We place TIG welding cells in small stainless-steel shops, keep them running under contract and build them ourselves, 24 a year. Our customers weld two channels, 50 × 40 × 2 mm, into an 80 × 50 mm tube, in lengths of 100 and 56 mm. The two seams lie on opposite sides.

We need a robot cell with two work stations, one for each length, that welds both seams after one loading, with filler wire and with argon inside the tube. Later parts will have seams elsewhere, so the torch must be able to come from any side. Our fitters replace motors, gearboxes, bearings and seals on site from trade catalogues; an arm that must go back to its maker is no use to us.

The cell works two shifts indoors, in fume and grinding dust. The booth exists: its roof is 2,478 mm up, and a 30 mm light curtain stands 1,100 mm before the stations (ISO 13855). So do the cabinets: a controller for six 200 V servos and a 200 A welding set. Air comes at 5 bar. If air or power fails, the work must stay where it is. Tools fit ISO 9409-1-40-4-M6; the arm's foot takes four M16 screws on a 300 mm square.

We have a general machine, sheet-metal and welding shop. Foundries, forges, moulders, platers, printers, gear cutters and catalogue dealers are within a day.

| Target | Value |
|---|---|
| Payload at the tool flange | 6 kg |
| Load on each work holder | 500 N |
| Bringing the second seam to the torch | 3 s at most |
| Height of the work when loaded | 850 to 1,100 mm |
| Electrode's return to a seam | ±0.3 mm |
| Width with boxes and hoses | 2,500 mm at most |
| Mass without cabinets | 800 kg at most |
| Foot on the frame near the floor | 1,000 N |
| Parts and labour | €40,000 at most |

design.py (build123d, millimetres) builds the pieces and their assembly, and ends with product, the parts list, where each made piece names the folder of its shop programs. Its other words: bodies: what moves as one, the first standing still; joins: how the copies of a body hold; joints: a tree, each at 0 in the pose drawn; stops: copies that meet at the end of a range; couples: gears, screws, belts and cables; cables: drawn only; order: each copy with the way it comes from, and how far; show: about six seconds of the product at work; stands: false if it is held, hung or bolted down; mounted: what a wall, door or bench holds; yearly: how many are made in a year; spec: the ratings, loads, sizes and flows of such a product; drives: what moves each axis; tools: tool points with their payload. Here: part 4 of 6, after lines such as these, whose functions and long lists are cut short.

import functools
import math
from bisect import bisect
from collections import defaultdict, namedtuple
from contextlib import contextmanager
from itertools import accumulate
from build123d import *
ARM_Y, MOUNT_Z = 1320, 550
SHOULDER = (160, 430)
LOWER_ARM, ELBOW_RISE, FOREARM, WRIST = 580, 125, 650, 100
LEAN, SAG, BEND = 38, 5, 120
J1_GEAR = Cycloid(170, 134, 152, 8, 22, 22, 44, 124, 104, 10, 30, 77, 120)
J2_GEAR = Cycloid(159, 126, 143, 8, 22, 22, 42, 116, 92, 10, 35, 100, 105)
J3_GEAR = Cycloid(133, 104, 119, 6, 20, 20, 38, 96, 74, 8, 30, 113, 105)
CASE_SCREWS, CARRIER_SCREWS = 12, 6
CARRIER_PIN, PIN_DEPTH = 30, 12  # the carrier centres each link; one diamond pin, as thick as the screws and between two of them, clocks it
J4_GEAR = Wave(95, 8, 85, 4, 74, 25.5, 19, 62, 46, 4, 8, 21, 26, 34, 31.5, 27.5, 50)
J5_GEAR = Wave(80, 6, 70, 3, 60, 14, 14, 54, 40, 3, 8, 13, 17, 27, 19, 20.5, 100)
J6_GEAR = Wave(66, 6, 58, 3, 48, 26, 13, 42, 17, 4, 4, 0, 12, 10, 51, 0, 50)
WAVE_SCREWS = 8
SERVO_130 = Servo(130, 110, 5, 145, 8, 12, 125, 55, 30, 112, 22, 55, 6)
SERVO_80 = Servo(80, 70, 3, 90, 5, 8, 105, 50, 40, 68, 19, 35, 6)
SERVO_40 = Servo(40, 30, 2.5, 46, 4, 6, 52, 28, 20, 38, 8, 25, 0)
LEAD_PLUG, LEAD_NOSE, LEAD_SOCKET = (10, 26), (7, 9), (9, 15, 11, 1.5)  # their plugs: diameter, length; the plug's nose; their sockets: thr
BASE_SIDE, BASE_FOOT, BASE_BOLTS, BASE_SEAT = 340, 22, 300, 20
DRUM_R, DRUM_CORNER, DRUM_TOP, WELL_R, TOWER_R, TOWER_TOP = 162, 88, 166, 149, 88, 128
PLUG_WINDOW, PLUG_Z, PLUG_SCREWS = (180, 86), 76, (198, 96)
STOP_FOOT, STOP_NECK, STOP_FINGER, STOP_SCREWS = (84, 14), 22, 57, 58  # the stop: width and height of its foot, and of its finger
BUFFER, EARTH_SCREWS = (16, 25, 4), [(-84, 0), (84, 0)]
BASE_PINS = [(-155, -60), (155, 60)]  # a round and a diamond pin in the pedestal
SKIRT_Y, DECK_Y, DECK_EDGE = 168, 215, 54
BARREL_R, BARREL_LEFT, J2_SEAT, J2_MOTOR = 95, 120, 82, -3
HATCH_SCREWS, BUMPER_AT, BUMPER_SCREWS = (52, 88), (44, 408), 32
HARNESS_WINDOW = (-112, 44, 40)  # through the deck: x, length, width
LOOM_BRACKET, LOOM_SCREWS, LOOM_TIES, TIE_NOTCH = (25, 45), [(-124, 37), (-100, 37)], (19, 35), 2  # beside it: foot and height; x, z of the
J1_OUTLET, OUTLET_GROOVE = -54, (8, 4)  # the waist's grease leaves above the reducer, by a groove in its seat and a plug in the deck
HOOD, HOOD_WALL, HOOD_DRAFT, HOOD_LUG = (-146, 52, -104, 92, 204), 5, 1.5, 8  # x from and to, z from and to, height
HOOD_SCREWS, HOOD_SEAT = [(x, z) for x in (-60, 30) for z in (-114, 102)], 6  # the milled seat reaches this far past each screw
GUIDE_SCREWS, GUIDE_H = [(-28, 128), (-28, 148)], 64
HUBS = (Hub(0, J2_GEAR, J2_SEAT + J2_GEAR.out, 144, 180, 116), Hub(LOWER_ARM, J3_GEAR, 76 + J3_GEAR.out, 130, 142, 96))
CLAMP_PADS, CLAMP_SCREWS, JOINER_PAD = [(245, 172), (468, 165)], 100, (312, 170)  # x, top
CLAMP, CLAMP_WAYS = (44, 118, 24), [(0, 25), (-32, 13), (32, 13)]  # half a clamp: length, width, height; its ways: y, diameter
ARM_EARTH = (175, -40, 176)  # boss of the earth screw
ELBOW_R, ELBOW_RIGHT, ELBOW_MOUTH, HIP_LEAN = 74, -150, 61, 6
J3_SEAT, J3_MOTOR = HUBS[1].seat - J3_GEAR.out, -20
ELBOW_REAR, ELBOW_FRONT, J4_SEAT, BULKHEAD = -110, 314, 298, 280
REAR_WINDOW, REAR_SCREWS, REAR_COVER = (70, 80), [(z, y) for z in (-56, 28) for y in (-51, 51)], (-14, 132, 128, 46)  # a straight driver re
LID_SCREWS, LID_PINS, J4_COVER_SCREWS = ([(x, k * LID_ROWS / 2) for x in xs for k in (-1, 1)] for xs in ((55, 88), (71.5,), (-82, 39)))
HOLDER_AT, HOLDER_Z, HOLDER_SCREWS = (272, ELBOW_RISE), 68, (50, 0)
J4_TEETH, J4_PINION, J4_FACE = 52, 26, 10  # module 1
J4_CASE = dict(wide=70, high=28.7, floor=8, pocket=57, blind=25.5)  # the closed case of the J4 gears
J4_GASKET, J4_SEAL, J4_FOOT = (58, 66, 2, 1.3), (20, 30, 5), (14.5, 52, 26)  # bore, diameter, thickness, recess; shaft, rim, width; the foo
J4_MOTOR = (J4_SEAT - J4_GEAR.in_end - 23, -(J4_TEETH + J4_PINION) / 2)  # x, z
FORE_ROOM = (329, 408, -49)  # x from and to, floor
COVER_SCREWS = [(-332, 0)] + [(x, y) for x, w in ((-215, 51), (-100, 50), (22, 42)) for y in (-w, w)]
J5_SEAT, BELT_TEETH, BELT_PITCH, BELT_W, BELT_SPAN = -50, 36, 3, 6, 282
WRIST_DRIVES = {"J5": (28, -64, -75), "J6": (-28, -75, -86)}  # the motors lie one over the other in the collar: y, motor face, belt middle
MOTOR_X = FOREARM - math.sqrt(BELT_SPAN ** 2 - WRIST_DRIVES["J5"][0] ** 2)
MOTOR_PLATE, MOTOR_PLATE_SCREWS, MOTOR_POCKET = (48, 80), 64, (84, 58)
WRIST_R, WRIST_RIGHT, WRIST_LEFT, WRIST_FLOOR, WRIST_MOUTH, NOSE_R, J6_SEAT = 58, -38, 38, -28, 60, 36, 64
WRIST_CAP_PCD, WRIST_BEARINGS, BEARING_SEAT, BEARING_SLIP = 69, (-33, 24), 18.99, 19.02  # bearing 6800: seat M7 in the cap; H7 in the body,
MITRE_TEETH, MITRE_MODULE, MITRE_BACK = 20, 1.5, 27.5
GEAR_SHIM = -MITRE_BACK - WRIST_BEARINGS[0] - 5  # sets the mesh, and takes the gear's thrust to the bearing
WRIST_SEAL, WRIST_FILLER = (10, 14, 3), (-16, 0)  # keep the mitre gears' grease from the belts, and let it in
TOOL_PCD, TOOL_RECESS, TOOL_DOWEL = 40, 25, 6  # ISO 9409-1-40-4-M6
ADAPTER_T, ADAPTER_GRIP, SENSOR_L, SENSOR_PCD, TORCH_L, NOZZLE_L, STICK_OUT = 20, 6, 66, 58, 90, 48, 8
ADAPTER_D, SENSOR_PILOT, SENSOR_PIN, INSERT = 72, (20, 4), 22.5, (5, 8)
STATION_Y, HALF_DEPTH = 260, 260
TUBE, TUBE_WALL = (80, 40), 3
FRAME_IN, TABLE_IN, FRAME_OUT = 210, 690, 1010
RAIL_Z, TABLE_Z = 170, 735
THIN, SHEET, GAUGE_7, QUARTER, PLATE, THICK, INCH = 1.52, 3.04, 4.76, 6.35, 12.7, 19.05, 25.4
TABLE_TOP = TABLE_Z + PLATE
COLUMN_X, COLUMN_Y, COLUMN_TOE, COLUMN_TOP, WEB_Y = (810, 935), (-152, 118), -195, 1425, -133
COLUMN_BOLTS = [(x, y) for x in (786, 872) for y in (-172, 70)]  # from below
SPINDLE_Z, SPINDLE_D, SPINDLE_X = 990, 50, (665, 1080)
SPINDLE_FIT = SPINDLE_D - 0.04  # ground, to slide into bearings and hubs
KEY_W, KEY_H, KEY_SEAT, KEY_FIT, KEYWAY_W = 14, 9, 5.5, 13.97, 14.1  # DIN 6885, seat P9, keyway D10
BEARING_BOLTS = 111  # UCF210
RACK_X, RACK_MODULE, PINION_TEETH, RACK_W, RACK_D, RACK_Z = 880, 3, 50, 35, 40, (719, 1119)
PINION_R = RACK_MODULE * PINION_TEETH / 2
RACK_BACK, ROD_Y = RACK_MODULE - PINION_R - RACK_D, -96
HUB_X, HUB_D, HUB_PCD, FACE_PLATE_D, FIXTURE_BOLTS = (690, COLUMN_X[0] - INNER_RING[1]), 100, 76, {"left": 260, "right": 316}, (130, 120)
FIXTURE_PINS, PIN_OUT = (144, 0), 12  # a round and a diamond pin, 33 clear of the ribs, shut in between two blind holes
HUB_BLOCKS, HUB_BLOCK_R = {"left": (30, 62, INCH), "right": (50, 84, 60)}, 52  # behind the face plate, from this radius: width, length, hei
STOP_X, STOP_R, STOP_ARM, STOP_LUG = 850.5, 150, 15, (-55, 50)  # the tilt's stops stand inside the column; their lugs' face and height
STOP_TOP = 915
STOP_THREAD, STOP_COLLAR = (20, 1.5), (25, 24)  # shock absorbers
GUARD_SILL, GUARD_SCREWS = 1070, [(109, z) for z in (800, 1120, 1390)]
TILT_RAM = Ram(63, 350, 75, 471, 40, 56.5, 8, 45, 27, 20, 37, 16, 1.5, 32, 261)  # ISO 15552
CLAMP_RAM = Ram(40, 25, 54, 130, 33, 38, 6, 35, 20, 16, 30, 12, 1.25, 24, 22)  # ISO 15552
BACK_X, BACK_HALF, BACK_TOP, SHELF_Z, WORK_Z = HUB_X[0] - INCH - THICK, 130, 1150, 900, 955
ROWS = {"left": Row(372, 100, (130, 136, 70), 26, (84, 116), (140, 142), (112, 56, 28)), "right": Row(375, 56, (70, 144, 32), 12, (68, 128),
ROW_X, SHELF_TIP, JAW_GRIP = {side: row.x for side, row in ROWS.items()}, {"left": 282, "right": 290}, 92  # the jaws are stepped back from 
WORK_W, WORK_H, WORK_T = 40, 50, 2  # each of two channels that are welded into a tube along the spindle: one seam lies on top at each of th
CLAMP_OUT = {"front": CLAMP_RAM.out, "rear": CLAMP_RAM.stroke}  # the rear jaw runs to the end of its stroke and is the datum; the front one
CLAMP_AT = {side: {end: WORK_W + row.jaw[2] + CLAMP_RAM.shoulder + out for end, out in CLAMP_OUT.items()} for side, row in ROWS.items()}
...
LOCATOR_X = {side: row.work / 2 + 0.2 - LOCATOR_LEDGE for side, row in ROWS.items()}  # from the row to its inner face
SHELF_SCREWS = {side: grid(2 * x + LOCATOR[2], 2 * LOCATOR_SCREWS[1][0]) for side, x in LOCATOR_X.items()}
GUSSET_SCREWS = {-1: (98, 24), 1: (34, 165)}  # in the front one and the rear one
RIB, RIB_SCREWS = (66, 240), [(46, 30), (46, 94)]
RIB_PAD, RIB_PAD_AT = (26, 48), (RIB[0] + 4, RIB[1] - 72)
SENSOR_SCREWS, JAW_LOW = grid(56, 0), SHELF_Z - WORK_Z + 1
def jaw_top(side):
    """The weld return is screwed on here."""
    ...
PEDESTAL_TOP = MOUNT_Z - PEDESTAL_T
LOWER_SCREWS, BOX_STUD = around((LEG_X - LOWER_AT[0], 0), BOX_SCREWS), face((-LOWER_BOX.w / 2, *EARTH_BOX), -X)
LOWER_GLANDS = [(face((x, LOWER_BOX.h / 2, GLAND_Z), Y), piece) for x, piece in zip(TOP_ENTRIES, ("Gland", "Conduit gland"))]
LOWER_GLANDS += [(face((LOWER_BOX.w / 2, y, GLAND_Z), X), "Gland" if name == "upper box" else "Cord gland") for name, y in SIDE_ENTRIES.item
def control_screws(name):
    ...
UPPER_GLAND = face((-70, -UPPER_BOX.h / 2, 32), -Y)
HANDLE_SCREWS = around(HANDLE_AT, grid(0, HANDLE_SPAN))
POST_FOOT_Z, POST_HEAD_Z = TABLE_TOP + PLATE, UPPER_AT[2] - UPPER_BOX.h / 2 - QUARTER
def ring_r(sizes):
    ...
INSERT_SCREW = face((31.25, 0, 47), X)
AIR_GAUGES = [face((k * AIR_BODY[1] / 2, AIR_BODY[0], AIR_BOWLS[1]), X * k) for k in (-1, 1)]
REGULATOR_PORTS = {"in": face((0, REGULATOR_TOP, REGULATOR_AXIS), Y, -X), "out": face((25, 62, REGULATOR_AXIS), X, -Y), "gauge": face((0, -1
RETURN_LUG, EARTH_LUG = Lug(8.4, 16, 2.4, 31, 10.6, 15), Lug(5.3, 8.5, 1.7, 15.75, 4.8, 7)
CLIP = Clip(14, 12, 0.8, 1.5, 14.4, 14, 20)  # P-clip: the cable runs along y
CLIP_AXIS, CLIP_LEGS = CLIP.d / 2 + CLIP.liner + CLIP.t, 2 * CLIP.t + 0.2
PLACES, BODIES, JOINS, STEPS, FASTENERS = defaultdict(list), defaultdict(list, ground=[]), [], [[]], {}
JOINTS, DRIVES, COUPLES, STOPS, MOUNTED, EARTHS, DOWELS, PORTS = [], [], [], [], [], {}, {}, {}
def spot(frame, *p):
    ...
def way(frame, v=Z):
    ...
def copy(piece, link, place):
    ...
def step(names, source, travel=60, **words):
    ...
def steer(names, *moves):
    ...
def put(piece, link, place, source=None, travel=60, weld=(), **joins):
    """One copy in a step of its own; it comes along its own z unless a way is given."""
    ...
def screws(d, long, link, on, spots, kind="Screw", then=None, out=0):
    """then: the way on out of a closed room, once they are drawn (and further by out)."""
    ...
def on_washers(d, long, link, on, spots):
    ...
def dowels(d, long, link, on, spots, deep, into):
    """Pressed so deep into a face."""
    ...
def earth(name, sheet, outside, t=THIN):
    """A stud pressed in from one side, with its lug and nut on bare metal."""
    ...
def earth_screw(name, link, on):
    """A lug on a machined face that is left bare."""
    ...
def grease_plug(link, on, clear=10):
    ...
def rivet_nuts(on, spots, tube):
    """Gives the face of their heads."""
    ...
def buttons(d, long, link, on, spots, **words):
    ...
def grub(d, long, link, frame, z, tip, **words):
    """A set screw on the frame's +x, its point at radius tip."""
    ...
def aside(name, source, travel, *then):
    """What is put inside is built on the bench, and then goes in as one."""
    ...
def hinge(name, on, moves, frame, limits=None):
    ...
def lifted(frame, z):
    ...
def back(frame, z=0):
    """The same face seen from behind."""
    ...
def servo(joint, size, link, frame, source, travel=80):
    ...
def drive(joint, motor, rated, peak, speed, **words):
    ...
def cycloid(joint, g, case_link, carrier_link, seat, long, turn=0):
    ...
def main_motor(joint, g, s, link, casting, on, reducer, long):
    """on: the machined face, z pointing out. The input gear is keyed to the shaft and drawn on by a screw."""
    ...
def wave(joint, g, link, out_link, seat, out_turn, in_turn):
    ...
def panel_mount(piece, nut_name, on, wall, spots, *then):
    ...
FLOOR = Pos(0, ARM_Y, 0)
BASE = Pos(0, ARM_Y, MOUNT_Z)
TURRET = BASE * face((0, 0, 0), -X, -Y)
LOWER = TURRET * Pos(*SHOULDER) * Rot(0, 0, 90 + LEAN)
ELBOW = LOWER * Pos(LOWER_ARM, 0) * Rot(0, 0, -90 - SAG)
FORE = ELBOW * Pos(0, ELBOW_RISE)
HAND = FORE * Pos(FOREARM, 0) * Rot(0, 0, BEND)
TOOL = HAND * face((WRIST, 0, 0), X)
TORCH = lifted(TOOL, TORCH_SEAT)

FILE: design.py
J4_LUG = ELBOW * face((J4_MOTOR[0], ELBOW_RISE, J4_MOTOR[1]), X, -Z)
SERVOS = {"J1": back(TURRET * DECK), "J2": TURRET * level(J2_MOTOR, *SHOULDER), "J3": ELBOW * level(J3_MOTOR), "J4": J4_LUG * Rot(0, 0, -45),
          **{joint: FORE * level(seat, MOTOR_X, y, -1) * Rot(0, 0, math.copysign(90, y)) for joint, (y, seat, _) in WRIST_DRIVES.items()}}
SOCKET_FACE = ELBOW * ELBOW_TAIL * Pos(SOCKET_AT) * face((0, 0, -THIN), -Z, -X)
STATIONS = {"left": Pos(0, STATION_Y, 0) * Rot(0, 0, 180), "right": Pos(0, STATION_Y, 0)}
ENDS = {"left": {"front": 1, "rear": -1}, "right": {"front": -1, "rear": 1}}  # which way along a station's y
POST_XY = (-(PEDESTAL[0] + CABLE_POST) / 2 - RIVET_HEAD, ARM_Y - (PEDESTAL[1] - PEDESTAL_LEG) / 2)
LOWER_CASE = face((LOWER_AT[0], -RIVET_HEAD, LOWER_AT[1]), -Y)
UPPER_CASE = face(UPPER_AT, -X, -Y)


def build_pedestal():
    w, d = (v - PEDESTAL_LEG for v in PEDESTAL)
    legs = {}
    with aside("pedestal", Z, 50):
        for x, y in grid(w, d):
            legs[x, y] = put("Pedestal post leg" if x < 0 and y < 0 else "Pedestal leg", "ground", FLOOR * Pos(x, y, PLATE) * Rot(0, 0, 180))
        for z in (PEDESTAL_RAIL, PEDESTAL_TOP - TUBE[0] / 2):
            for y in (-d / 2, d / 2):
                put("Pedestal front rail", "ground", FLOOR * face((PEDESTAL_LEG / 2 - w / 2, y, z), X), Y * math.copysign(1, y), weld=[legs[-w / 2, y], legs[w / 2, y]])
            for x in (-w / 2, w / 2):
                put("Pedestal side rail", "ground", FLOOR * face((x, PEDESTAL_LEG / 2 - d / 2, z), Y), X * math.copysign(1, x), weld=[legs[x, -d / 2], legs[x, d / 2]])
        for (x, y), leg in legs.items():
            MOUNTED.append(put("Pedestal foot", "ground", FLOOR * Pos(x + math.copysign(35, x), y + 18) * Rot(0, 0, 180 * (x < 0)), -Z, weld=[leg]))
        put("Pedestal top", "ground", FLOOR * Pos(0, 0, PEDESTAL_TOP), weld=legs.values())
    on = rivet_nuts(FLOOR * face((-PEDESTAL[0] / 2, -d / 2, 0), -X, -Y), spots := [(0, z) for z in CABLE_POST_SCREWS], legs[-w / 2, -d / 2])
    with aside("cable post", -X, 60):
        post = put("Cable post", "ground", on * face((0, POST_Z[0], CABLE_POST / 2), Y, -Z), -X)
        for z in LINE_EYES_Z:
            put("Line eye", "ground", Pos(POST_XY[0], POST_XY[1] - CABLE_POST / 2, z), -Y, weld=[post])
        put("Post cap", "ground", Pos(*POST_XY, POST_Z[1]), travel=20, press=post)
    screws(6, 16, "ground", lifted(on, TUBE_WALL), spots, then=X * -20, out=CABLE_POST)


def build_base():
    round_pin, diamond = BASE_PINS
    dowels(10, 24, "ground", BASE, [round_pin], PIN_DEPTH, "Pedestal top-1")
    put("Diamond pin 10x24", "ground", BASE * face((*diamond, -PIN_DEPTH), Z, Vector(diamond) - Vector(round_pin)), travel=PIN_DEPTH + 2, press="Pedestal top-1")
    put("Base", "ground", BASE)
    screws(16, 40, "ground", lifted(BASE, BASE_SEAT), grid(BASE_BOLTS, BASE_BOLTS))
    grease_plug("ground", BASE * BASE_PORT, 130)
    earth_screw("pedestal", "ground", BASE * Pos(*PEDESTAL_EARTH) * Rot(0, 0, 90))
    for name, (x, y) in zip(("base", "base to pedestal"), EARTH_SCREWS):
        earth_screw(name, "ground", BASE * BASE_PAD * Pos(x, y) * Rot(0, 0, 90))
    rear = BASE * BASE_REAR * Rot(0, 0, 180)
    inside = rear * face((0, 0, 0), -Z, X)
    flip = lambda spots: [(x, -y) for x, y in spots]
    with aside("connector plate", way(rear), 70):
        plate = put("Connector plate", "ground", rear)
        earth("plate inside", plate, rear * Pos(*PLATE_STUDS[0], SHEET), SHEET)
        earth("plate outside", plate, back(rear * Pos(*PLATE_STUDS[1])), SHEET)
        for (piece, (x, _)), ring_nut in zip(SOCKETS.items(), ("Socket nut", "Signal nut")):
            panel_mount(piece, ring_nut, lifted(rear, SHEET), SHEET, [(x, 0)])
        spots = flip(around(BOARD_AT, grid(*BOARD_HOLES)))
        step([copy("Board spacer", "ground", inside * Pos(x, y)) for x, y in spots], way(inside), 10)
        buttons(3, 8, "ground", lifted(rear, SHEET), flip(spots))
        with aside("battery board", way(inside), 60):  # its plugs and diodes are soldered on
            board = put("Battery board", "ground", on := inside * Pos(*flip([BOARD_AT])[0], 10))
            for x, y in (CELL_PLUG, FRESH_PLUG, *BACKUP_PLUGS.values()):
                put("Board plug", "ground", on * Pos(x, y - XH_PITCH / 2, BOARD[2]), travel=15, glue=board)
            for x, _ in (CELL_PLUG, FRESH_PLUG):
                put("Pack diode", "ground", on * Pos(x, DIODE_Y, BOARD[2]), travel=15, glue=board)
        buttons(3, 6, "ground", lifted(inside, 10 + BOARD[2]), spots)
        put("Battery pack", "ground", inside * Pos(*flip([BATTERY_AT])[0]))
        buttons(3, 5, "ground", lifted(inside, 2), flip(around(BATTERY_AT, grid(72, 0))))
    buttons(5, 12, "ground", lifted(rear, SHEET), grid(*PLUG_SCREWS))
    _, carrier = cycloid("J1", J1_GEAR, "ground", "turret", lifted(BASE, TOWER_TOP), 35)
    turret = put("Turret", "turret", TURRET, Z)
    deck = TURRET * DECK
    screws(10, 45, "turret", lifted(deck, -J1_SINK), ring(J1_GEAR.out_pcd, CARRIER_SCREWS, 30))
    stop = put("Waist stop", "ground", upright := BASE * STOP_SEAT * face((0, INCH / 2, 0), -Y), Z)
    screws(8, 25, "ground", lifted(BASE * STOP_SEAT, STOP_FOOT[1]), grid(STOP_SCREWS, 0))
    for k in (-1, 1):
        put("Waist buffer", "ground", upright * face((k * STOP_NECK / 2, STOP_FINGER - 1 - BUFFER[1] / 2, INCH / 2), X * k, Z), travel=10, glue=stop)
    grease_plug("turret", deck * Pos(J1_OUTLET, 0))
    put("Harness bracket", "turret", deck)
    screws(5, 10, "turret", lifted(deck, SHEET), on_deck(LOOM_SCREWS))
    grease_plug("turret", TURRET * TURRET_PORT)
    hinge("J1", "ground", "turret", lifted(BASE, CARRIER_Y), [-170, 170])
    drive("J1", main_motor("J1", J1_GEAR, SERVO_80, "turret", turret, deck, carrier, 20), 230, 690, 150)
    with aside("hood", Z, 220):
        hood = put("Waist hood", "turret", deck)
        for on in HOOD_HOLES.values():
            put("Grommet", "turret", deck * on, travel=15, press=hood)
    screws(5, 16, "turret", lifted(deck, HOOD_LUG), on_deck(HOOD_SCREWS))
    put("Cable guide", "turret", deck)
    screws(5, 10, "turret", lifted(deck, SHEET), on_deck(GUIDE_SCREWS))
    put("Hatch", "turret", TURRET * TURRET_HATCH)
    buttons(4, 8, "turret", lifted(TURRET * TURRET_HATCH, THIN), grid(*HATCH_SCREWS))
    put("Bumper", "turret", TURRET * TURRET_BUMPER)
    buttons(4, 10, "turret", lifted(TURRET * TURRET_BUMPER, 4), grid(BUMPER_SCREWS, 0))
    _, carrier = cycloid("J2", J2_GEAR, "turret", "lower arm", TURRET * level(J2_SEAT, *SHOULDER), 35, 90 + LEAN)
    hinge("J2", "turret", "lower arm", lifted(LOWER, HUBS[0].seat), [-155 - LEAN, 90 - LEAN])
    drive("J2", main_motor("J2", J2_GEAR, SERVO_130, "turret", turret, TURRET * level(J2_MOTOR, *SHOULDER, -1), carrier, 25), 400, 1030, 160)
    put("Lower arm", "lower arm", LOWER)
    on_washers(10, 40, "lower arm", lifted(LOWER, HUBS[0].floor), ring(J2_GEAR.out_pcd, CARRIER_SCREWS))


def build_elbow():
    with aside("elbow", way(ELBOW, -Z), 40):
        elbow = put("Elbow housing", "elbow", ELBOW)
        grease_plug("elbow", ELBOW * ELBOW_PORT)
        _, carrier = cycloid("J3", J3_GEAR, "elbow", "lower arm", lifted(ELBOW, J3_SEAT), 30, 90 + SAG)
        drive("J3", main_motor("J3", J3_GEAR, SERVO_80, "elbow", elbow, ELBOW * level(J3_MOTOR, out=-1), carrier, 20), 200, 600, 170)
        screws(6, 12, "elbow", ELBOW * ELBOW_DRAIN, [(0, 0)], "Button screw")
        lid, axis = ELBOW * ELBOW_LID, J4_LUG * Pos(*J4_AXIS)
        dowels(4, 12, "elbow", lid, LID_PINS, 7, elbow)
        with aside("J4 drive", way(lid), 170):
            case = put("J4 lug", "elbow", J4_LUG)
            put("J4 seal", "elbow", lifted(axis, J4_CASE["floor"] - J4_SEAL[2]), press=case)
            put("J4 gasket", "elbow", lifted(axis, J4_CASE["high"] - J4_GASKET[3]), glue=case)
            screws(8, 8, "elbow", foot := J4_LUG * LUG_FOOT, [(0, 0)], "Set screw")
            dowels(4, 12, "elbow", foot, FOOT_PINS, 7, case)
            put("J4 lid", "elbow", lid)
            buttons(6, 16, "elbow", lifted(foot, GAUGE_7), FOOT_SCREWS)
        buttons(5, 12, "elbow", lifted(lid, GAUGE_7), LID_SCREWS)
        seat, turn = lifted(ELBOW * ELBOW_NOSE, J4_SEAT - ELBOW_FRONT), -90 / J4_TEETH
        with aside("J4 reducer", way(seat), 80):
            wave("J4", J4_GEAR, "elbow", "forearm", seat, 22.5, turn)
            wheel = lifted(seat, -J4_GEAR.in_end - J4_FACE) * Rot(0, 0, turn)
            gear = put("J4 gear", "J4 input", wheel, way(seat, -Z))
            screws(3, 14, "J4 input", back(wheel), ring(J4_GEAR.in_pcd, 3))
        screws(4, 16, "elbow", lifted(seat, J4_GEAR.thick), ring(J4_GEAR.pcd, WAVE_SCREWS))
        motor = SERVOS["J4"]
        with aside("J4 motor", way(motor, -Z), SERVO_40.shaft_l + 2, way(lid, Z * 130)):
            drive("J4", servo("J4", 40, "elbow", motor, way(motor, -Z), 30), 13, 42, 340)  # 0.32 N m x 2, less the reducer's 0.36 at no load, x 50
            pinion = put("J4 pinion", "J4 rotor", lifted(motor, 14))
            grub(4, 6, "J4 rotor", motor, 14 - PINION_HUB[1] / 2, SERVO_40.shaft / 2 - 0.5)
        screws(4, 16, "elbow", back(J4_LUG, -SERVO_40.flange), J4_MOTOR_SCREWS, then=way(motor, Z * -30), out=J4_MOTOR[0] - ELBOW_REAR)
        put("J4 cover", "elbow", lid)
        buttons(5, 10, "elbow", lifted(lid, THIN), J4_COVER_SCREWS)
        COUPLES.append({"follows": "J4 rotor", "drive": "J4 input", "ratio": -J4_TEETH / J4_PINION, "between": [pinion, gear]})
    on_washers(8, 30, "lower arm", LOWER * level(HUBS[1].floor, LOWER_ARM), ring(J3_GEAR.out_pcd, CARRIER_SCREWS))
    # The controller counts J3 together with J2, and keeps the wrist off the turret
    hinge("J3", "lower arm", "elbow", lifted(ELBOW, HUBS[1].seat), [SAG - 170, SAG + 190])
    hinge("J4", "elbow", "forearm", FORE * face((J4_OUT, 0, 0), X), [-180, 180])


def build_wrist():
    put("Cable bush", "forearm", FORE * face((J4_OUT, 0, 0), X), travel=90)
    put("Forearm", "forearm", FORE, way(FORE, X))
    screws(4, 20, "forearm", FORE * face((FORE_ROOM[0], 0, 0), X), ring(J4_GEAR.out_pcd, J4_GEAR.out_n, 22.5))
    put("Port plug", "forearm", FORE * FORE_PORT, travel=140, press="Forearm-1")
    seat = FORE * level(J5_SEAT, FOREARM) * Rot(0, 0, 22.5)
    wave("J5", J5_GEAR, "forearm", "wrist", seat, BEND, -22.5)
    screws(3, 12, "forearm", lifted(seat, J5_GEAR.thick), ring(J5_GEAR.pcd, WAVE_SCREWS))
    hinge("J5", "forearm", "wrist", lifted(HAND, J5_OUT), [-140 - BEND, 140 - BEND])
    wrist = put("Wrist body", "wrist", HAND)
    screws(3, 14, "wrist", lifted(HAND, WRIST_FLOOR), ring(J5_GEAR.out_pcd, J5_GEAR.out_n, 22.5))
    bearings = [[copy("Wrist bearing outer ring", "wrist", lifted(HAND, z)), copy("Wrist bearing inner ring", "J6 shaft", lifted(HAND, z))] for z in WRIST_BEARINGS]
    put("Wrist seal", "wrist", lifted(HAND, WRIST_BEARINGS[0] - WRIST_SEAL[2] - 0.2), travel=90, press=wrist)
    with aside("cross shaft", way(HAND), 140):
        shaft = put("Cross shaft", "J6 shaft", HAND)
        first = put("Mitre gear", "J6 shaft", back(HAND), way(HAND, -Z), 90)
        grub(4, 6, "J6 shaft", HAND, CROSS_FLATS[1], CROSS_SHAFT["d"] / 2 - 0.5)
        put("Gear shim", "J6 shaft", back(HAND, -MITRE_BACK), travel=70)
        step(bearings[0], way(HAND, -Z), 70)
        step(bearings[1], way(HAND), 20)
    cap = put("Wrist cap", "wrist", lifted(HAND, WRIST_LEFT))
    buttons(3, 8, "wrist", lifted(HAND, WRIST_LEFT + WRIST_CAP["edge"]), ring(WRIST_CAP_PCD, 4, 45))
    screws(6, 8, "wrist", lifted(HAND, WRIST_LEFT + WRIST_CAP["high"]), [WRIST_FILLER], "Set screw")
    JOINS.extend([[bearings[0][0], wrist, "glue"], [bearings[1][0], cap, "press"], *([inner, shaft, "press"] for _, inner in bearings)])
    hinge("J6 shaft", "wrist", "J6 shaft", HAND)
    seat, wheel = HAND * WRIST_NOSE * Rot(0, 0, 22.5), HAND * face((0, 0, 0), X) * Rot(0, 0, 180 / MITRE_TEETH)
    with aside("J6 reducer", way(seat), 70):
        wave("J6", J6_GEAR, "wrist", "flange", seat, 22.5, 180 / MITRE_TEETH - 22.5)
        put("Gear spacer", "J6 input", lifted(wheel, MITRE_BACK + GEAR_SHIM), way(seat, -Z), 30)
        put("Gear shim", "J6 input", lifted(wheel, MITRE_BACK), way(seat, -Z), 30)
        second = put("Mitre gear", "J6 input", wheel, way(seat, -Z), 30)
        grub(4, 6, "J6 input", wheel, MITRE_BACK - 4.5, J6_GEAR.in_d / 2 - 0.5)
    screws(3, 12, "wrist", lifted(seat, J6_GEAR.thick), ring(J6_GEAR.pcd, WAVE_SCREWS))
    COUPLES.append({"follows": "J6 shaft", "drive": "J6 input", "ratio": 1, "between": [first, second]})
    hinge("J6", "wrist", "flange", TOOL, [-360, 360])
    put("Tool flange", "flange", lifted(TOOL, -FLANGE_T))
    screws(4, 16, "flange", lifted(TOOL, FLANGE_FLOOR - FLANGE_T), ring(J6_GEAR.out_pcd, J6_GEAR.out_n, 45))
    for joint, (y, seat_z, belt_z) in WRIST_DRIVES.items():
        motor, far = SERVOS[joint], FORE * level(belt_z, FOREARM)
        with aside(f"{joint} motor", way(motor), 180):
            unit = servo(joint, 40, "forearm", motor, way(motor))
            put("Motor plate", "forearm", motor)
            buttons(4, 8, "forearm", lifted(motor, SHEET), SMALL_SCREWS)
            near = put("Motor pulley", f"{joint} rotor", lifted(motor, seat_z - belt_z))
            grub(4, 10, f"{joint} rotor", motor, seat_z - belt_z, SERVO_40.shaft / 2 - 0.5)
        screws(4, 10, "forearm", lifted(motor, SHEET), grid(0, MOTOR_PLATE_SCREWS))
        if joint == "J5":
            driven = put("J5 pulley", "J5 input", far, way(motor))
            screws(3, 10, "J5 input", back(far), ring(J5_GEAR.in_pcd, 3))
            drive(joint, unit, 14, 37, 340)
        else:
            driven = put("J6 pulley", "J6 shaft", far * Rot(0, 0, BEND), way(motor))
            grub(4, 10, "J6 shaft", HAND, belt_z, CROSS_SHAFT["d"] / 2 - 0.5)
            drive(joint, unit, 7, 18, 520, **{"with": "J5"})
        loop, = step([copy(f"{joint} belt", "forearm", FORE * level(belt_z, MOTOR_X, y) * Rot(0, 0, -math.degrees(math.asin(y / BELT_SPAN))))], None, in_place="wound")
        COUPLES.append({"follows": f"{joint} rotor", "drive": "J5 input" if joint == "J5" else "J6 shaft", "between": [near, driven], "belt": loop})
    put("Belt cover", "forearm", on := FORE * FORE_SIDE, way(on, -Z))
    screws(4, 16, "forearm", back(on, -COVER_LUG), COVER_SCREWS)

def dress_arm():
    for piece, hub in zip(("Shoulder cap", "Arm cap"), HUBS):
        grease_plug("lower arm", LOWER * level(hub.floor - 3, hub.x))
        put(piece, "lower arm", rim := LOWER * level(hub.rim, hub.x))
        buttons(4, 10, "lower arm", lifted(rim, CAP_T), cap_screws(hub))
    put("Cable coupler", "lower arm", lifted(rim, CAP_T))
    buttons(4, 8, "lower arm", lifted(rim, CAP_T + 4), COUPLER_SCREWS)
    put("Cable joiner", "lower arm", on := LOWER * level(JOINER_PAD[1], JOINER_PAD[0]))
    screws(5, 14, "lower arm", lifted(on, 5), grid(0, ARM_PADS[2][2]))
    for x, top in CLAMP_PADS:
        put("Cable clamp", "lower arm", on := LOWER * level(top, x))
        put("Cable clamp", "lower arm", back(on, 2 * CLAMP[2]), way(on))
        screws(6, 60, "lower arm", lifted(on, 2 * CLAMP[2]), grid(0, CLAMP_SCREWS))
    for on, spots, _ in ARM_PORTS:
        for x, y in spots:
            put("Grommet", "lower arm", LOWER * on * Pos(x, y), travel=15, press="Lower arm-1")
    for on in LOBE_PORTS.values():
        put("Grommet", "elbow", ELBOW * on, travel=15, press="Elbow housing-1")
    put("Elbow cap", "elbow", on := ELBOW * level(ELBOW_RIGHT, out=-1))
    buttons(4, 12, "elbow", lifted(on, ELBOW_CAP["flange"]), ELBOW_CAP_SCREWS)
    earth_screw("lower arm", "lower arm", LOWER * Pos(*ARM_EARTH) * Rot(0, 0, 180))
    on = ELBOW * ELBOW_TAIL
    with aside("elbow cover", way(on), 70):
        put("Elbow cover", "elbow", on)
        posts, seats = lifted(SOCKET_FACE, -THIN), [SOCKET_FACE * Pos(x, y) for x, y in LEAD_SPOTS.values()]
        with aside("socket plate", way(posts), 60):
            put("Socket plate", "elbow", posts)
            step([copy("Lead socket", "elbow", seat) for seat in seats], way(posts), 20)
            step([copy("Lead nut", "elbow", back(seat, -THIN)) for seat in seats], way(posts, -Z), 20)
        buttons(4, 8, "elbow", SOCKET_FACE, SOCKET_SCREWS)
        step([copy("Lead plug", "elbow", lifted(seat, LEAD_SOCKET[3])) for seat in seats], way(posts), 15)
    screws(4, 16, "elbow", lifted(on, COVER_FLANGE), REAR_SCREWS)
    put("Wire feeder", "elbow", on := ELBOW * ELBOW_FEEDER)
    screws(6, 20, "elbow", lifted(on, 6), FEEDER_SCREWS)
    put("Torch junction", "elbow", on := ELBOW * ELBOW_HOLDER)
    screws(5, 14, "elbow", lifted(on, 5), grid(*HOLDER_SCREWS))
    put("Dowel", "flange", TOOL * Pos(TOOL_PCD / 2, 0, -TOOL_DOWEL), travel=15, press="Tool flange-1")
    disc, top = put("Torch insulator", "flange", TOOL), lifted(TOOL, ADAPTER_T)
    JOINS.extend([name, disc, "press"] for name in step([copy("Insert M4", "flange", top * Pos(x, y)) for x, y in ring(SENSOR_PCD, 4)], way(top), 10))
    dowels(4, 12, "flange", top, ring(SENSOR_PCD, 1, SENSOR_PIN), 7, disc)
    on_washers(6, 16, "flange", lifted(TOOL, ADAPTER_GRIP), ring(TOOL_PCD, 4, 45))
    put("Crash sensor", "flange", top)
    screws(4, 12, "flange", lifted(top, 6), ring(SENSOR_PCD, 4))
    put("Torch holder", "flange", on := lifted(top, SENSOR_L))
    grub(6, 8, "flange", on, SHANK_SCREW, SHANK_FLAT)
    wide, y0, _, high = GUIDE_CLAMP
    with aside("torch", way(TORCH), 60):
        torch = put("Torch body", "flange", TORCH)
        put("Guide clamp", "flange", block_on := lifted(TORCH, GUIDE_CLAMP_Z), way(TORCH, -Z), 45, clamp=torch)
        screws(5, 40, "flange", block_on * face((wide / 2, 0, high / 2), X), [(PINCH_Y, 0)])
    grub(6, 8, "flange", TORCH, SHANK_SCREW, SHANK_FLAT, then=way(TORCH, X * 10), out=5)
    put("Electrode", "flange", TORCH, travel=110, press=torch)  # it is gripped by the torch's collet
    put("Torch nozzle", "flange", lifted(TORCH, TORCH_L))
    put("Wire guide", "flange", TORCH, travel=40)
    screws(4, 6, "flange", block_on * face((0, GUIDE_Y - GUIDE_STEM / 2 + 0.02 - 6, high / 2), -Y), [(0, 0)], "Set screw")


def weld_frame(side, s):
    """Gives the long leg on the station's -y side, and the two rails under the table's ends."""
    out = lambda v: way(s, v)
    with aside(f"{side} frame", Z, 50):
        legs, posts, rails, cross = {}, {}, {}, []
        for k in (-1, 1):
            y = k * SIDE_Y
            shown = side == "right" and k < 0  # this leg turns its holes outward, to the lower box
            legs[k] = put("Long leg", "ground", s * face((LEG_X, y, PLATE), Z, Y * (k if shown else -k)), out(Y * k))
            rails[k] = put("Low rail", "ground", s * face((END_X, y, RAIL_Z), X, Y * -k), out(Y * k), weld=[legs[k]])
            posts[k] = put("Table post", "ground", s * face((POST_X, y, RAIL_Z + TUBE[0] / 2), Z, Y), out(Y * k), weld=[rails[k]])
            put("Top rail", "ground", s * face((TABLE_IN + TUBE[0], y, TOP_RAIL_Z), X), out(Y * k), weld=[legs[k], posts[k]])
            short = put("Short leg", "ground", s * face((FRAME_IN + TUBE[0] / 2, y, PLATE), Z, Y), out(Y * k), weld=[rails[k]])
            for x, leg in ((LEG_X - 5, legs[k]), (FRAME_IN + TUBE[0] / 2, short)):
                MOUNTED.append(put("Foot plate", "ground", s * Pos(x, y - 16 * k) * Rot(0, 0, 180 * (k < 0)), -Z, weld=[leg]))
        put("End rail", "ground", s * face((END_X, -SIDE_Y, RAIL_Z), Y), out(-X), weld=rails.values())
        for x, z, inward, ends in ((FRAME_OUT - TUBE[1] / 2, RAIL_Z, -1, legs), (FRAME_OUT - TUBE[1] / 2, TOP_RAIL_Z, -1, legs), (TABLE_IN + TUBE[1] / 2, TOP_RAIL_Z, 1, posts)):
            cross.append(put("Cross rail", "ground", s * face((x, -CROSS_L / 2, z), Y, X * inward), out(X * -inward), weld=ends.values()))
        put("Table plate", "ground", lifted(s, TABLE_Z), weld=[*legs.values(), *posts.values()])
    return legs[-1], *cross[1:]


def build_column(side, s, outer_rail, inner_rail):
    out = lambda v: way(s, v)
    fixture, rack_link, key_top = f"{side} fixture", f"{side} rack", SPINDLE_D / 2 - KEY_SEAT + KEY_H
    axis, stop_heights = lambda x: s * face((x, 0, SPINDLE_Z), X), (SPINDLE_Z + STOP_R, SPINDLE_Z - STOP_R)
    keyed = lambda name: put(f"Key 14x9x{KEYS[name][1]}", fixture, axis(KEYS[name][0]) * face((SPINDLE_D / 2 - KEY_SEAT, 0, 0), X, Z), travel=20, press=spindle)
    with aside(f"{side} column", Z, 30):
        foot = put("Column foot", "ground", lifted(s, TABLE_TOP))
        cheeks = [put("Column cheek", "ground", s * face((x, 0, 0), X), Z, weld=[foot]) for x in (COLUMN_X[0], COLUMN_X[1] - THICK)]
        put("Column web", "ground", s * face((0, WEB_Y, 0), -Y), weld=cheeks)
        put("Column head", "ground", lifted(s, CHEEK_TOP), weld=cheeks)
        put("Stop bracket", "ground", s * Pos(COLUMN_X[1], 0, STOP_TOP), out(X), weld=cheeks[1:])
        for z in stop_heights:
            put("Stop lug", "ground", s * face((0, STOP_LUG[0], z), -Y), out(Y), 200, weld=cheeks)
        if side == "left":
            put("Valve plate", "ground", valves := s * face((COLUMN_X[0] - VALVE_PLATE[0] / 2, COLUMN_Y[0] + 8, 1250), Y, -X), out(-X), weld=cheeks[:1])
    screws(10, 25, "ground", s * level(TABLE_Z, out=-1), [(x, -y) for x, y in COLUMN_BOLTS], then=Y * -480, out=100)
    if side == "left":
        put("Valve block", "ground", on := valves * Pos(*VALVE_AT, QUARTER))
        screws(5, 10, "ground", lifted(on, 5), VALVE_SCREWS)
    put("Rack slipper", "ground", on := s * face((RACK_X, WEB_Y, SPINDLE_Z), Y), travel=300)
    screws(8, 30, "ground", back(on, -PLATE), SLIPPER_SCREWS)
    rack, = steer([copy("Rack", rack_link, s * Pos(RACK_X, -PINION_R, RACK_Z[0]) * Rot(0, 0, 180))], Z * -490, out(Y * 400))
    top = s * face((RACK_X, ROD_Y, COLUMN_TOP), -Z, X)
    with aside(f"{side} tilt cylinder", Z, 380):
        ram = step([copy("Tilt cylinder", "ground", top), copy("Tilt cylinder rod", rack_link, lifted(top, TILT_RAM.out))], Z)
        put("Rod nut", rack_link, lifted(top, TILT_RAM.out + TILT_RAM.shoulder))
    screws(8, 30, "ground", lifted(top, THICK), grid(TILT_RAM.bolts, TILT_RAM.bolts), then=out(Y * 260))
    bolts = []
    for z in stop_heights:
        put("Stop nut", "ground", s * face((STOP_X, STOP_LUG[0], z), Y, Z), travel=200)
        bolts.append(put("Stop bolt", "ground", s * face((STOP_X, -STOP_ARM - STOP_COLLAR[1], z), Y), travel=250))
    wheel = s * face((PINION_X, 0, SPINDLE_Z), -X)
    with aside(f"{side} pinion", out(Y), 220):
        pinion = put("Tilt pinion", fixture, wheel)
        arm = put("Stop arm", fixture, lifted(wheel, PINION_W))
        screws(8, 35, fixture, lifted(wheel, PINION_W + THICK), STOP_BOLTS)
    inner, outer = (s * face((x, 0, SPINDLE_Z), X * sign) for x, sign in zip(COLUMN_X, (-1, 1)))
    for on in (outer, inner):  # the outer bearing guides the spindle while its key enters the pinion
        sleeve = back(wheel, -PINION_BOSS[2]) if on is outer else lifted(wheel, PINION_W + PINION_BOSS[1])
        put("Spindle sleeve", fixture, sleeve, travel=190)
        for k in range(SHIMS * (on is inner)):
            put("Spindle shim", fixture, lifted(sleeve, SLEEVE_L + k * SHIM[2]), travel=170)
        step([copy("Spindle bearing housing", "ground", on), copy("Spindle bearing insert", fixture, on)], way(on), 170)
        screws(14, 35, "ground", lifted(on, 18), grid(BEARING_BOLTS, BEARING_BOLTS), then=Z * 560, out=25)
        if on is outer:
            with aside(f"{side} spindle", out(-X), 420):
                spindle = put("Spindle", fixture, axis(0))
                keyed("pinion")
        grub(8, 8, fixture, on, INSERT_SCREW.position.Z, SPINDLE_FIT / 2)
    grub(8, 12, fixture, wheel, -PINION_BOSS[2] / 2, key_top, out=100, then=out(Y * 20))
    keyed("hub")
    put("Hub", fixture, axis(HUB_X[0]), out(-X), 100)
    grub(8, 16, fixture, axis(HUB_X[0]), (HUB_X[1] - HUB_X[0]) / 2 + 8, key_top)
    with aside(f"{side} face plate", out(-X), 60):
        disc = put(own(side, "Face plate"), fixture, axis(HUB_X[0] - INCH), out(-X))
        for x, y in grid(0, 2 * HUB_BLOCK_R + HUB_BLOCKS[side][1]):
            put(own(side, "Hub block"), fixture, axis(HUB_X[0]) * Pos(x, y), weld=[disc])
        on, (round_pin, diamond) = back(axis(HUB_X[0] - INCH)), grid(*FIXTURE_PINS)
        dowels(10, 30, fixture, on, [round_pin], 30 - PIN_OUT, disc)
        put("Diamond pin", fixture, on * Pos(*diamond, PIN_OUT - 30), travel=20, press=disc)
    screws(10, 45, fixture, back(axis(HUB_X[0] - INCH)), ring(HUB_PCD, 6, 30))
    with aside(f"{side} guard", out(Y), 120):
        guard = put(own(side, "Rack guard"), "ground", s)
        put("Guard strip", "ground", s * face((COLUMN_X[0] + THICK / 2, 0, 0), X), out(-Y), weld=[guard])
        put(own(side, "Guard lid"), "ground", lifted(s, GUARD_TOP), weld=[guard])
    buttons(6, 12, "ground", s * face((COLUMN_X[1] + SHEET, 0, 0), X), GUARD_SCREWS)
    tilt, stroke = f"{side} tilt", math.pi * PINION_R
    hinge(tilt, "ground", fixture, s * face((COLUMN_MID, 0, SPINDLE_Z), -X), [0, 180])
    JOINTS.append({"name": f"{side} rack", "type": "slide", "on": "ground", "moves": rack_link, "at": spot(top, 0, 0, 0), "axis": [0, 0, 1], "range": [0, round(stroke, 2)]})
    COUPLES.append({"follows": f"{side} rack", "drive": tilt, "ratio": stroke / 180, "between": [rack, pinion]})
    STOPS.extend({"joint": tilt, "at": at, "between": [arm, bolt]} for at, bolt in zip((0, 180), bolts))
    DRIVES.append({"joint": tilt, "by": ram, "rated": 95, "peak": 105, "speed": 75})  # at 5 bar, on the rod's side
    on = rivet_nuts(s * face((TABLE_IN + TUBE[1], 0, TOP_RAIL_Z), X), spots := [(x, 0) for x in PANEL_SCREWS], inner_rail)
    put("Valve panel", "ground", on, travel=30)
    buttons(6, 16, "ground", lifted(on, GAUGE_7), spots)
    for name, (x, y, *_) in PANEL_UNITS.items():
        put(name, "ground", seat := on * Pos(x, y, GAUGE_7), travel=30)
        screws(5, 10, "ground", lifted(seat, 5), panel_valve_screws(name))
    put("Valve block", "ground", on := on * Pos(*PANEL_VALVE, GAUGE_7), travel=30)
    screws(5, 10, "ground", lifted(on, 5), VALVE_SCREWS)
    on = rivet_nuts(s * face((FRAME_OUT - TUBE[1], 0, TOP_RAIL_Z), -X, -Y), spots := [(x, 0) for x in REGULATOR_SCREWS], outer_rail)
    with aside(f"{side} air unit", way(on), 10, Z * -70, out(X * 220)):
        put("Filter regulator", "ground", on)
        put("Pressure gauge", "ground", on * AIR_GAUGES[ENDS[side]["front"] < 0], travel=10)
    buttons(6, 16, "ground", lifted(on, 3), spots, then=Z * -420, out=78)


def return_lug(side):
    return Vector(ROW_X[side], ENDS[side]["rear"] * (WORK_W + ROWS[side].jaw[2] - jaw_top(side).Z), WORK_Z + jaw_top(side).Y)


def own(side, piece):
    """The right station's narrow row, larger face plate and shorter guard are pieces of their own."""
    return piece if side == "left" else f"Right {piece.lower()}"


def build_fixture(side, s):
    link, row, ends, dam_x = f"{side} fixture", ROW_X[side], ENDS[side], LOCATOR_X[side]
    front = ends["front"]
    out = lambda v: way(s, v)
    with aside(link, out(-X), 40):
        wall = put("Back plate", link, s * face((BACK_X, 0, SPINDLE_Z), X))
        board = put(f"{side.title()} shelf", link, lifted(s, SHELF_Z - PLATE), out(-X), weld=[wall])
        ribs = {k: s * face((BACK_X, k * (BACK_HALF - 7) - PLATE * (k > 0), SHELF_Z), Y, -X) for k in (-1, 1)}
        for k, on in ribs.items():
            put("Gusset" if side == "right" else "Front rib" if k == front else "Rear rib", link, on, Z, weld=[wall, board])
        uprights = {end: s * face((row, k * CLAMP_AT[side][end], WORK_Z), Y * -k, X * k) for end, k in ends.items()}
        for end, on in uprights.items():
            put(own(side, f"{end.title()} upright"), link, on, Z, weld=[board])
    screws(12, 40, link, s * face((BACK_X, 0, SPINDLE_Z), -X), grid(*FIXTURE_BOLTS))
    if side == "left":
        put("Clamp regulator", link, on := ribs[front] * Pos(RIB_SCREWS[0][0], 0, PLATE), travel=40)
        screws(5, 14, link, lifted(on, 4), [(0, y) for _, y in RIB_SCREWS])
        for port, at in REGULATOR_PORTS.items():
            put("Pressure gauge" if port == "gauge" else "Air elbow", link, PORTS.setdefault(port, on * at), travel=10)
        put("Rib pad", link, on := ribs[-front] * Pos(*RIB_PAD_AT, PLATE), travel=20)
        buttons(5, 16, link, lifted(on, QUARTER), grid(0, 28))
    else:
        for k, (x, y) in GUSSET_SCREWS.items():
            screws(8, 12, link, back(ribs[k] * Pos(x, y)), [(0, 0)])
    rams, jaws = {}, {}
    for end, on in uprights.items():
        rams[end] = step([copy("Clamp cylinder", link, on), copy("Clamp cylinder rod", f"{side} {end} clamp", lifted(on, CLAMP_OUT[end]))], way(on, -Z), 95)
        screws(6, 25, link, lifted(on, PLATE), grid(CLAMP_RAM.bolts, CLAMP_RAM.bolts), then=Z * 560, out=8)
    for end, on in uprights.items():
        jaws[end] = put(own(side, "Jaw"), f"{side} {end} clamp", lifted(on, CLAMP_OUT[end] + CLAMP_RAM.shoulder), travel=26)
    put("Return lug", f"{side} rear clamp", on := s * Pos(return_lug(side)), travel=20)
    screws(8, 16, f"{side} rear clamp", lifted(on, RETURN_LUG.thick), [(0, 0)])
    on = s * level(SHELF_Z, *RETURN_CLIPS[side]) * Rot(0, 0, 180)
    step([copy(f"Return clip {part}", link, on) for part in ("band", "liner")], Z, 40)
    screws(5, 10, link, lifted(on, CLIP_LEGS), [(CLIP.screw, 0)])
    dams = [put("Locator", link, s * face((row + k * dam_x, 0, SHELF_Z), X * k, Y * k), Z, 140) for k in (-1, 1)]
    screws(8, 25, link, s * level(SHELF_Z - PLATE, row, 0, -1), SHELF_SCREWS[side])
    put("Purge fitting", link, s * face((row + dam_x + LOCATOR[2], 0, WORK_Z), X), travel=10)
    for end, k in ends.items():
        clamp, on = f"{side} {end} clamp", uprights[end]
        tube = put(own(side, "Work tube"), link, s * face((row, 0, WORK_Z), X * k, Y * k), Z, 120)
        JOINS.extend([tube, dam, "rests"] for dam in dams)  # the jaws hold it once they are shut
        JOINTS.append({"name": clamp, "type": "slide", "on": link, "moves": clamp, "at": spot(on, 0, 0, 0), "axis": way(on, -Z), "range": [0, CLAMP_OUT[end]]})
        DRIVES.append({"joint": clamp, "by": rams[end], **{"front": {"rated": 330, "peak": 375}, "rear": {"rated": 560, "peak": 625}}[end], "speed": 100})  # at 3 and 5 bar
        STOPS.extend([{"joint": clamp, "at": 0, "between": [jaws[end], tube] if end == "front" else rams[end][::-1]}, {"joint": clamp, "at": CLAMP_OUT[end], "between": rams[end][::-1]}])
    put(own(side, "Part sensor"), link, on := uprights["rear"] * face((0, SHELF_Z - WORK_Z + ROWS[side].rear[1], PLATE / 2), Y))  # it sees the work over the open jaw
    screws(5, 20, link, lifted(on, 10), SENSOR_SCREWS)


def clinch(box, case, sizes):
    for x, y in grid(*sizes.screws):
        name, = steer([copy("Clinch nut", "ground", back(case * Pos(x, y), sizes.depth - THIN))], way(case, Z * -10), way(case, Y * -y), way(case, Z * 60))
        JOINS.append([name, box, "press"])


def build_boxes(leg):
    rivet_nuts(lifted(LOWER_CASE, -RIVET_HEAD), LOWER_SCREWS, leg)
    with aside("lower box", -Y, 40):
        clinch(box := put("Lower box", "ground", LOWER_CASE), LOWER_CASE, LOWER_BOX)
        earth("box", box, LOWER_CASE * BOX_STUD * Rot(0, 0, 180))
    put("Mounting plate", "ground", on := lifted(LOWER_CASE, THIN), travel=170)
    screws(6, 20, "ground", on := lifted(on, GAUGE_7), LOWER_SCREWS)
    for wall, piece in LOWER_GLANDS:
        panel_mount(piece, GLANDS[piece].nut, LOWER_CASE * wall, THIN, [(0, 0)], Z * 10, Y * -150)  # the nuts go in over the bottom lip
    for name, (x, y, *_) in CONTROLS.items():
        put(name, "ground", on * Pos(x, y), travel=170)
        buttons(4, 8, "ground", lifted(on, 3.5), control_screws(name))
    on = lifted(LOWER_CASE, LOWER_BOX.depth + GASKET_GAP)
    with aside("lower cover", -Y, 60):
        earth("cover", cover := put("Lower cover", "ground", on), on * Pos(*EARTH_COVER, THIN))
        put("Cover gasket", "ground", lifted(on, -GASKET_T), Y, glue=cover)
    buttons(5, 10, "ground", lifted(on, THIN), grid(*LOWER_BOX.screws))
    with aside("box post", Z, 30):
        post = put("Box post", "ground", Pos(*POST_AT, POST_FOOT_Z))
        put("Post foot", "ground", Pos(*POST_AT, TABLE_TOP), -Z, weld=[post])
        head = put("Post head", "ground", Pos(*POST_AT, POST_HEAD_Z), weld=[post])
        put("Post brace", "ground", Pos(*POST_AT, POST_HEAD_Z) * face((POST_D / 2, QUARTER / 2, 0), -Y), X, weld=[post, head])
    screws(8, 25, "ground", Pos(*POST_AT, POST_FOOT_Z), POST_FOOT_SCREWS)
    with aside("upper box", Z, 40):
        clinch(put("Upper box", "ground", UPPER_CASE), UPPER_CASE, UPPER_BOX)
        panel_mount("Gland", "Gland nut", UPPER_CASE * UPPER_GLAND, THIN, [(0, 0)], X * -180)
    screws(6, 8, "ground", Pos(*POST_AT, POST_HEAD_Z + QUARTER + THIN), POST_HEAD_SCREWS, then=X * -110, out=50)
    on = lifted(UPPER_CASE, UPPER_BOX.depth + THIN)
    with aside("door", way(on), 44, Y * -300):
        put("Upper door", "ground", on * face((0, 0, 0), -Z, -X))
        for piece, spots in DOOR_PARTS.items():
            panel_mount(piece, "Button nut", on, THIN, spots)
        put("Handle", "ground", on * Pos(*HANDLE_AT))
        buttons(5, 10, "ground", on * face((0, 0, -THIN), -Z, -X), [(-x, y) for x, y in HANDLE_SCREWS])
    buttons(5, 10, "ground", on, grid(*UPPER_BOX.screws))


def hang_sheets():
    MOUNTED.extend(hangers := [put("Rail hanger", "ground", Pos(x, 0, ROOF_Z), -Z) for x in HANGERS_X])
    for name, sizes, hung in (("Long", LONG_RAIL, [("Blue frame", -595), ("Blue frame", 935), ("Small sleeve", 490)]), ("Short", SHORT_RAIL, [("Large sleeve", 228)])):
        x0, _, y, z, d = sizes
        bar = put(f"{name} rail", "ground", face((x0, y, z), X), -X, HANGERS_X[1] - HANGERS_X[0] + sizes[1], weld=hangers)
        middle = z + d / 2 + RING_WIRE / 2 - ring_r(sizes)
        for piece, x in hung:
            t = 3 if piece == "Blue frame" else 2
            on = face((x, y + t / 2, middle - ring_r(sizes) - EYE_D / 2 + RING_WIRE / 2 + 0.1), -Y)
            sheet = put(piece, "ground", on, travel=20)
            if piece == "Blue frame":
                put("Frame sheet", "ground", on * Pos(0, EYE_DROP - HOLDERS[piece][1] / 2, t), travel=20, glue=sheet)
            for k in (-0.5, 0.5):
                loop, = step([copy(f"{name} rail ring", "ground", face((x + k * HOLDERS[piece][2], y, middle), X))], None, in_place="opened")
                JOINS.extend([[loop, bar, "rests"], [loop, sheet, "linked"]])


build_pedestal()
build_base()
build_elbow()
build_wrist()
dress_arm()
for station in STATIONS.items():
    front_leg, *top_rails = weld_frame(*station)
    build_column(*station, *top_rails)
    build_fixture(*station)
build_boxes(front_leg)
hang_sheets()

# ======== Cables and hoses. A point is (x, y, z) in its link's frame; a fourth item is the way that the cable runs there
FRAMES = {"ground": Pos(), "turret": TURRET, "lower arm": LOWER, "elbow": ELBOW, "forearm": FORE, "flange": TORCH, "left fixture": Pos(), "right fixture": Pos()}
BLACK_LEAD, RED_LEAD, BLUE_TUBE, EARTH_WIRE, WHITE_TIE, CABLES = "#1d2023 rubber", "#8f2028 rubber", "#1f63b8 plastic", "#9cc23a plastic", "#e4e4de plastic", []
STRAPS_X = (350, 358, 366, 374)


def along(link, *points, frame=None):
    frame = frame or FRAMES[link]
    return [(link, Vector(spot(frame, *p[:3])), Vector(way(frame, p[3])) if len(p) > 3 else None) for p in points]


def lead(d, finish, *runs):
    points, through = [p for run in runs for p in run], []
    for k, (link, at, heading) in enumerate(points):
        before, after = at - points[max(k - 1, 0)][1], points[min(k + 1, len(points) - 1)][1] - at
        heading = heading or (before * after.length ** 2 + after * before.length ** 2 if 0 < k < len(points) - 1 else before + after)
        through.append([link, [round(c, 1) for c in at], [round(c, 3) for c in heading.normalized()]])
    CABLES.append({"d": d, "finish": finish, "through": through})


def tie(at, run, r):
    """A cable tie round a bundle."""
    lead(2.5, WHITE_TIE, along("ground", *[(x, y, 0, Vector(-y, x)) for x, y in ring(2 * r, 4) + [(r, 0)]], frame=Plane(at, z_dir=run).location))


def tie_down(link, on, x0, x1, y0, y1, r):
    """A cable tie round looms and the wall that holds them: it runs round a rectangle with corners of radius r."""
    corners = [(x0 + r, y0, X), (x1 - r, y0, X), (x1, y0 + r, Y), (x1, y1 - r, Y), (x1 - r, y1, -X), (x0 + r, y1, -X), (x0, y1 - r, -Y), (x0, y0 + r, -Y)]
    lead(2, WHITE_TIE, along(link, *[(x, y, 0, v) for x, y, v in corners + corners[:1]], frame=on))


def earth_lug(name, link="ground", out=True):
    """Where an earth wire leaves its lug, or reaches it."""
    return along(link, (EARTH_LUG.end, 0, EARTH_LUG.tube / 2, X if out else -X), frame=EARTHS[name])


def power_plug(joint, link, s):
    return along(link, (-0.62 * s.frame, 0, -s.stator - s.brake / 2, X), frame=SERVOS[joint])


def encoder_plug(joint, link, s):
    return along(link, encoder_socket(s), frame=SERVOS[joint])


def well(r, *stations):
    """Round the waist's tower: (degrees from the rear, height)."""
    return [(r * math.sin(math.radians(a)), r * math.cos(math.radians(a)), z) for a, z in stations]


# Each harness is one loom from its socket on the base to the motors, and sheds its branches over the waist's bracket and in the elbow. Its ends are staggered, so their plugs pass each hole one by one
LOOMS = {"power": (18, -122, 1), "encoder": (14, -102, -1)}  # diameter, x on the bracket, its side in the lower arm


def at_waist(kind, y):
    d, x, _ = LOOMS[kind]
    return along("turret", (x, y, (HARNESS_WINDOW[2] - d) / 2, Y))


WAIST_POWER, WAIST_SIGNAL = (at_waist(kind, DECK_Y + LOOM_BRACKET[1]) for kind in LOOMS)
ELBOW_POWER, ELBOW_SIGNAL = (along("elbow", (-68, 26, z, Y), frame=ELBOW * LOBE_FRAME) for z in (10, 30))
BUSH_LANES = {("J5", "power"): (3, 4), ("J6", "power"): (-3, -4), ("J5", "encoder"): (4.5, -3.5), ("J6", "encoder"): (-4.5, 3.5)}  # y, z
FOREARM_RUNS = {("J6", "power"): [(378, -3.5, -46, X), (396, -4, -27.5, Z)], ("J5", "encoder"): [(378, 4.5, -18, X), (396, 4.5, 1, Z)]}  # these two pass between the motors, and turn back
SHOULDER_SAG = {"power": [(-34, 317, 154), (70, 270, 149), (160, 232, 152), (222, 262, 157)], "encoder": [(-25, 338, 172), (75, 286, 176), (190, 236, 176), (264, 284, 166)]}  # in the turret's frame
ELBOW_SAG = {"power": [(-146, 566, 126), (-222, 520, 62), (-256, 600, 24)], "encoder": [(-128, 548, 132), (-196, 528, 76), (-232, 610, 52)]}
LOBE_RUNS = {"power": [(-46, -62, 11), (-68, -18, 9)], "encoder": [(-44, -62, 40), (-66, -18, 32)]}  # round the gear tube


def through(link, on, outward=True):
    """A lead goes straight through a grommet."""
    return along(link, *[(0, 0, z, Z if outward else -Z) for z in ((-8, 4) if outward else (4, -8))], frame=on)
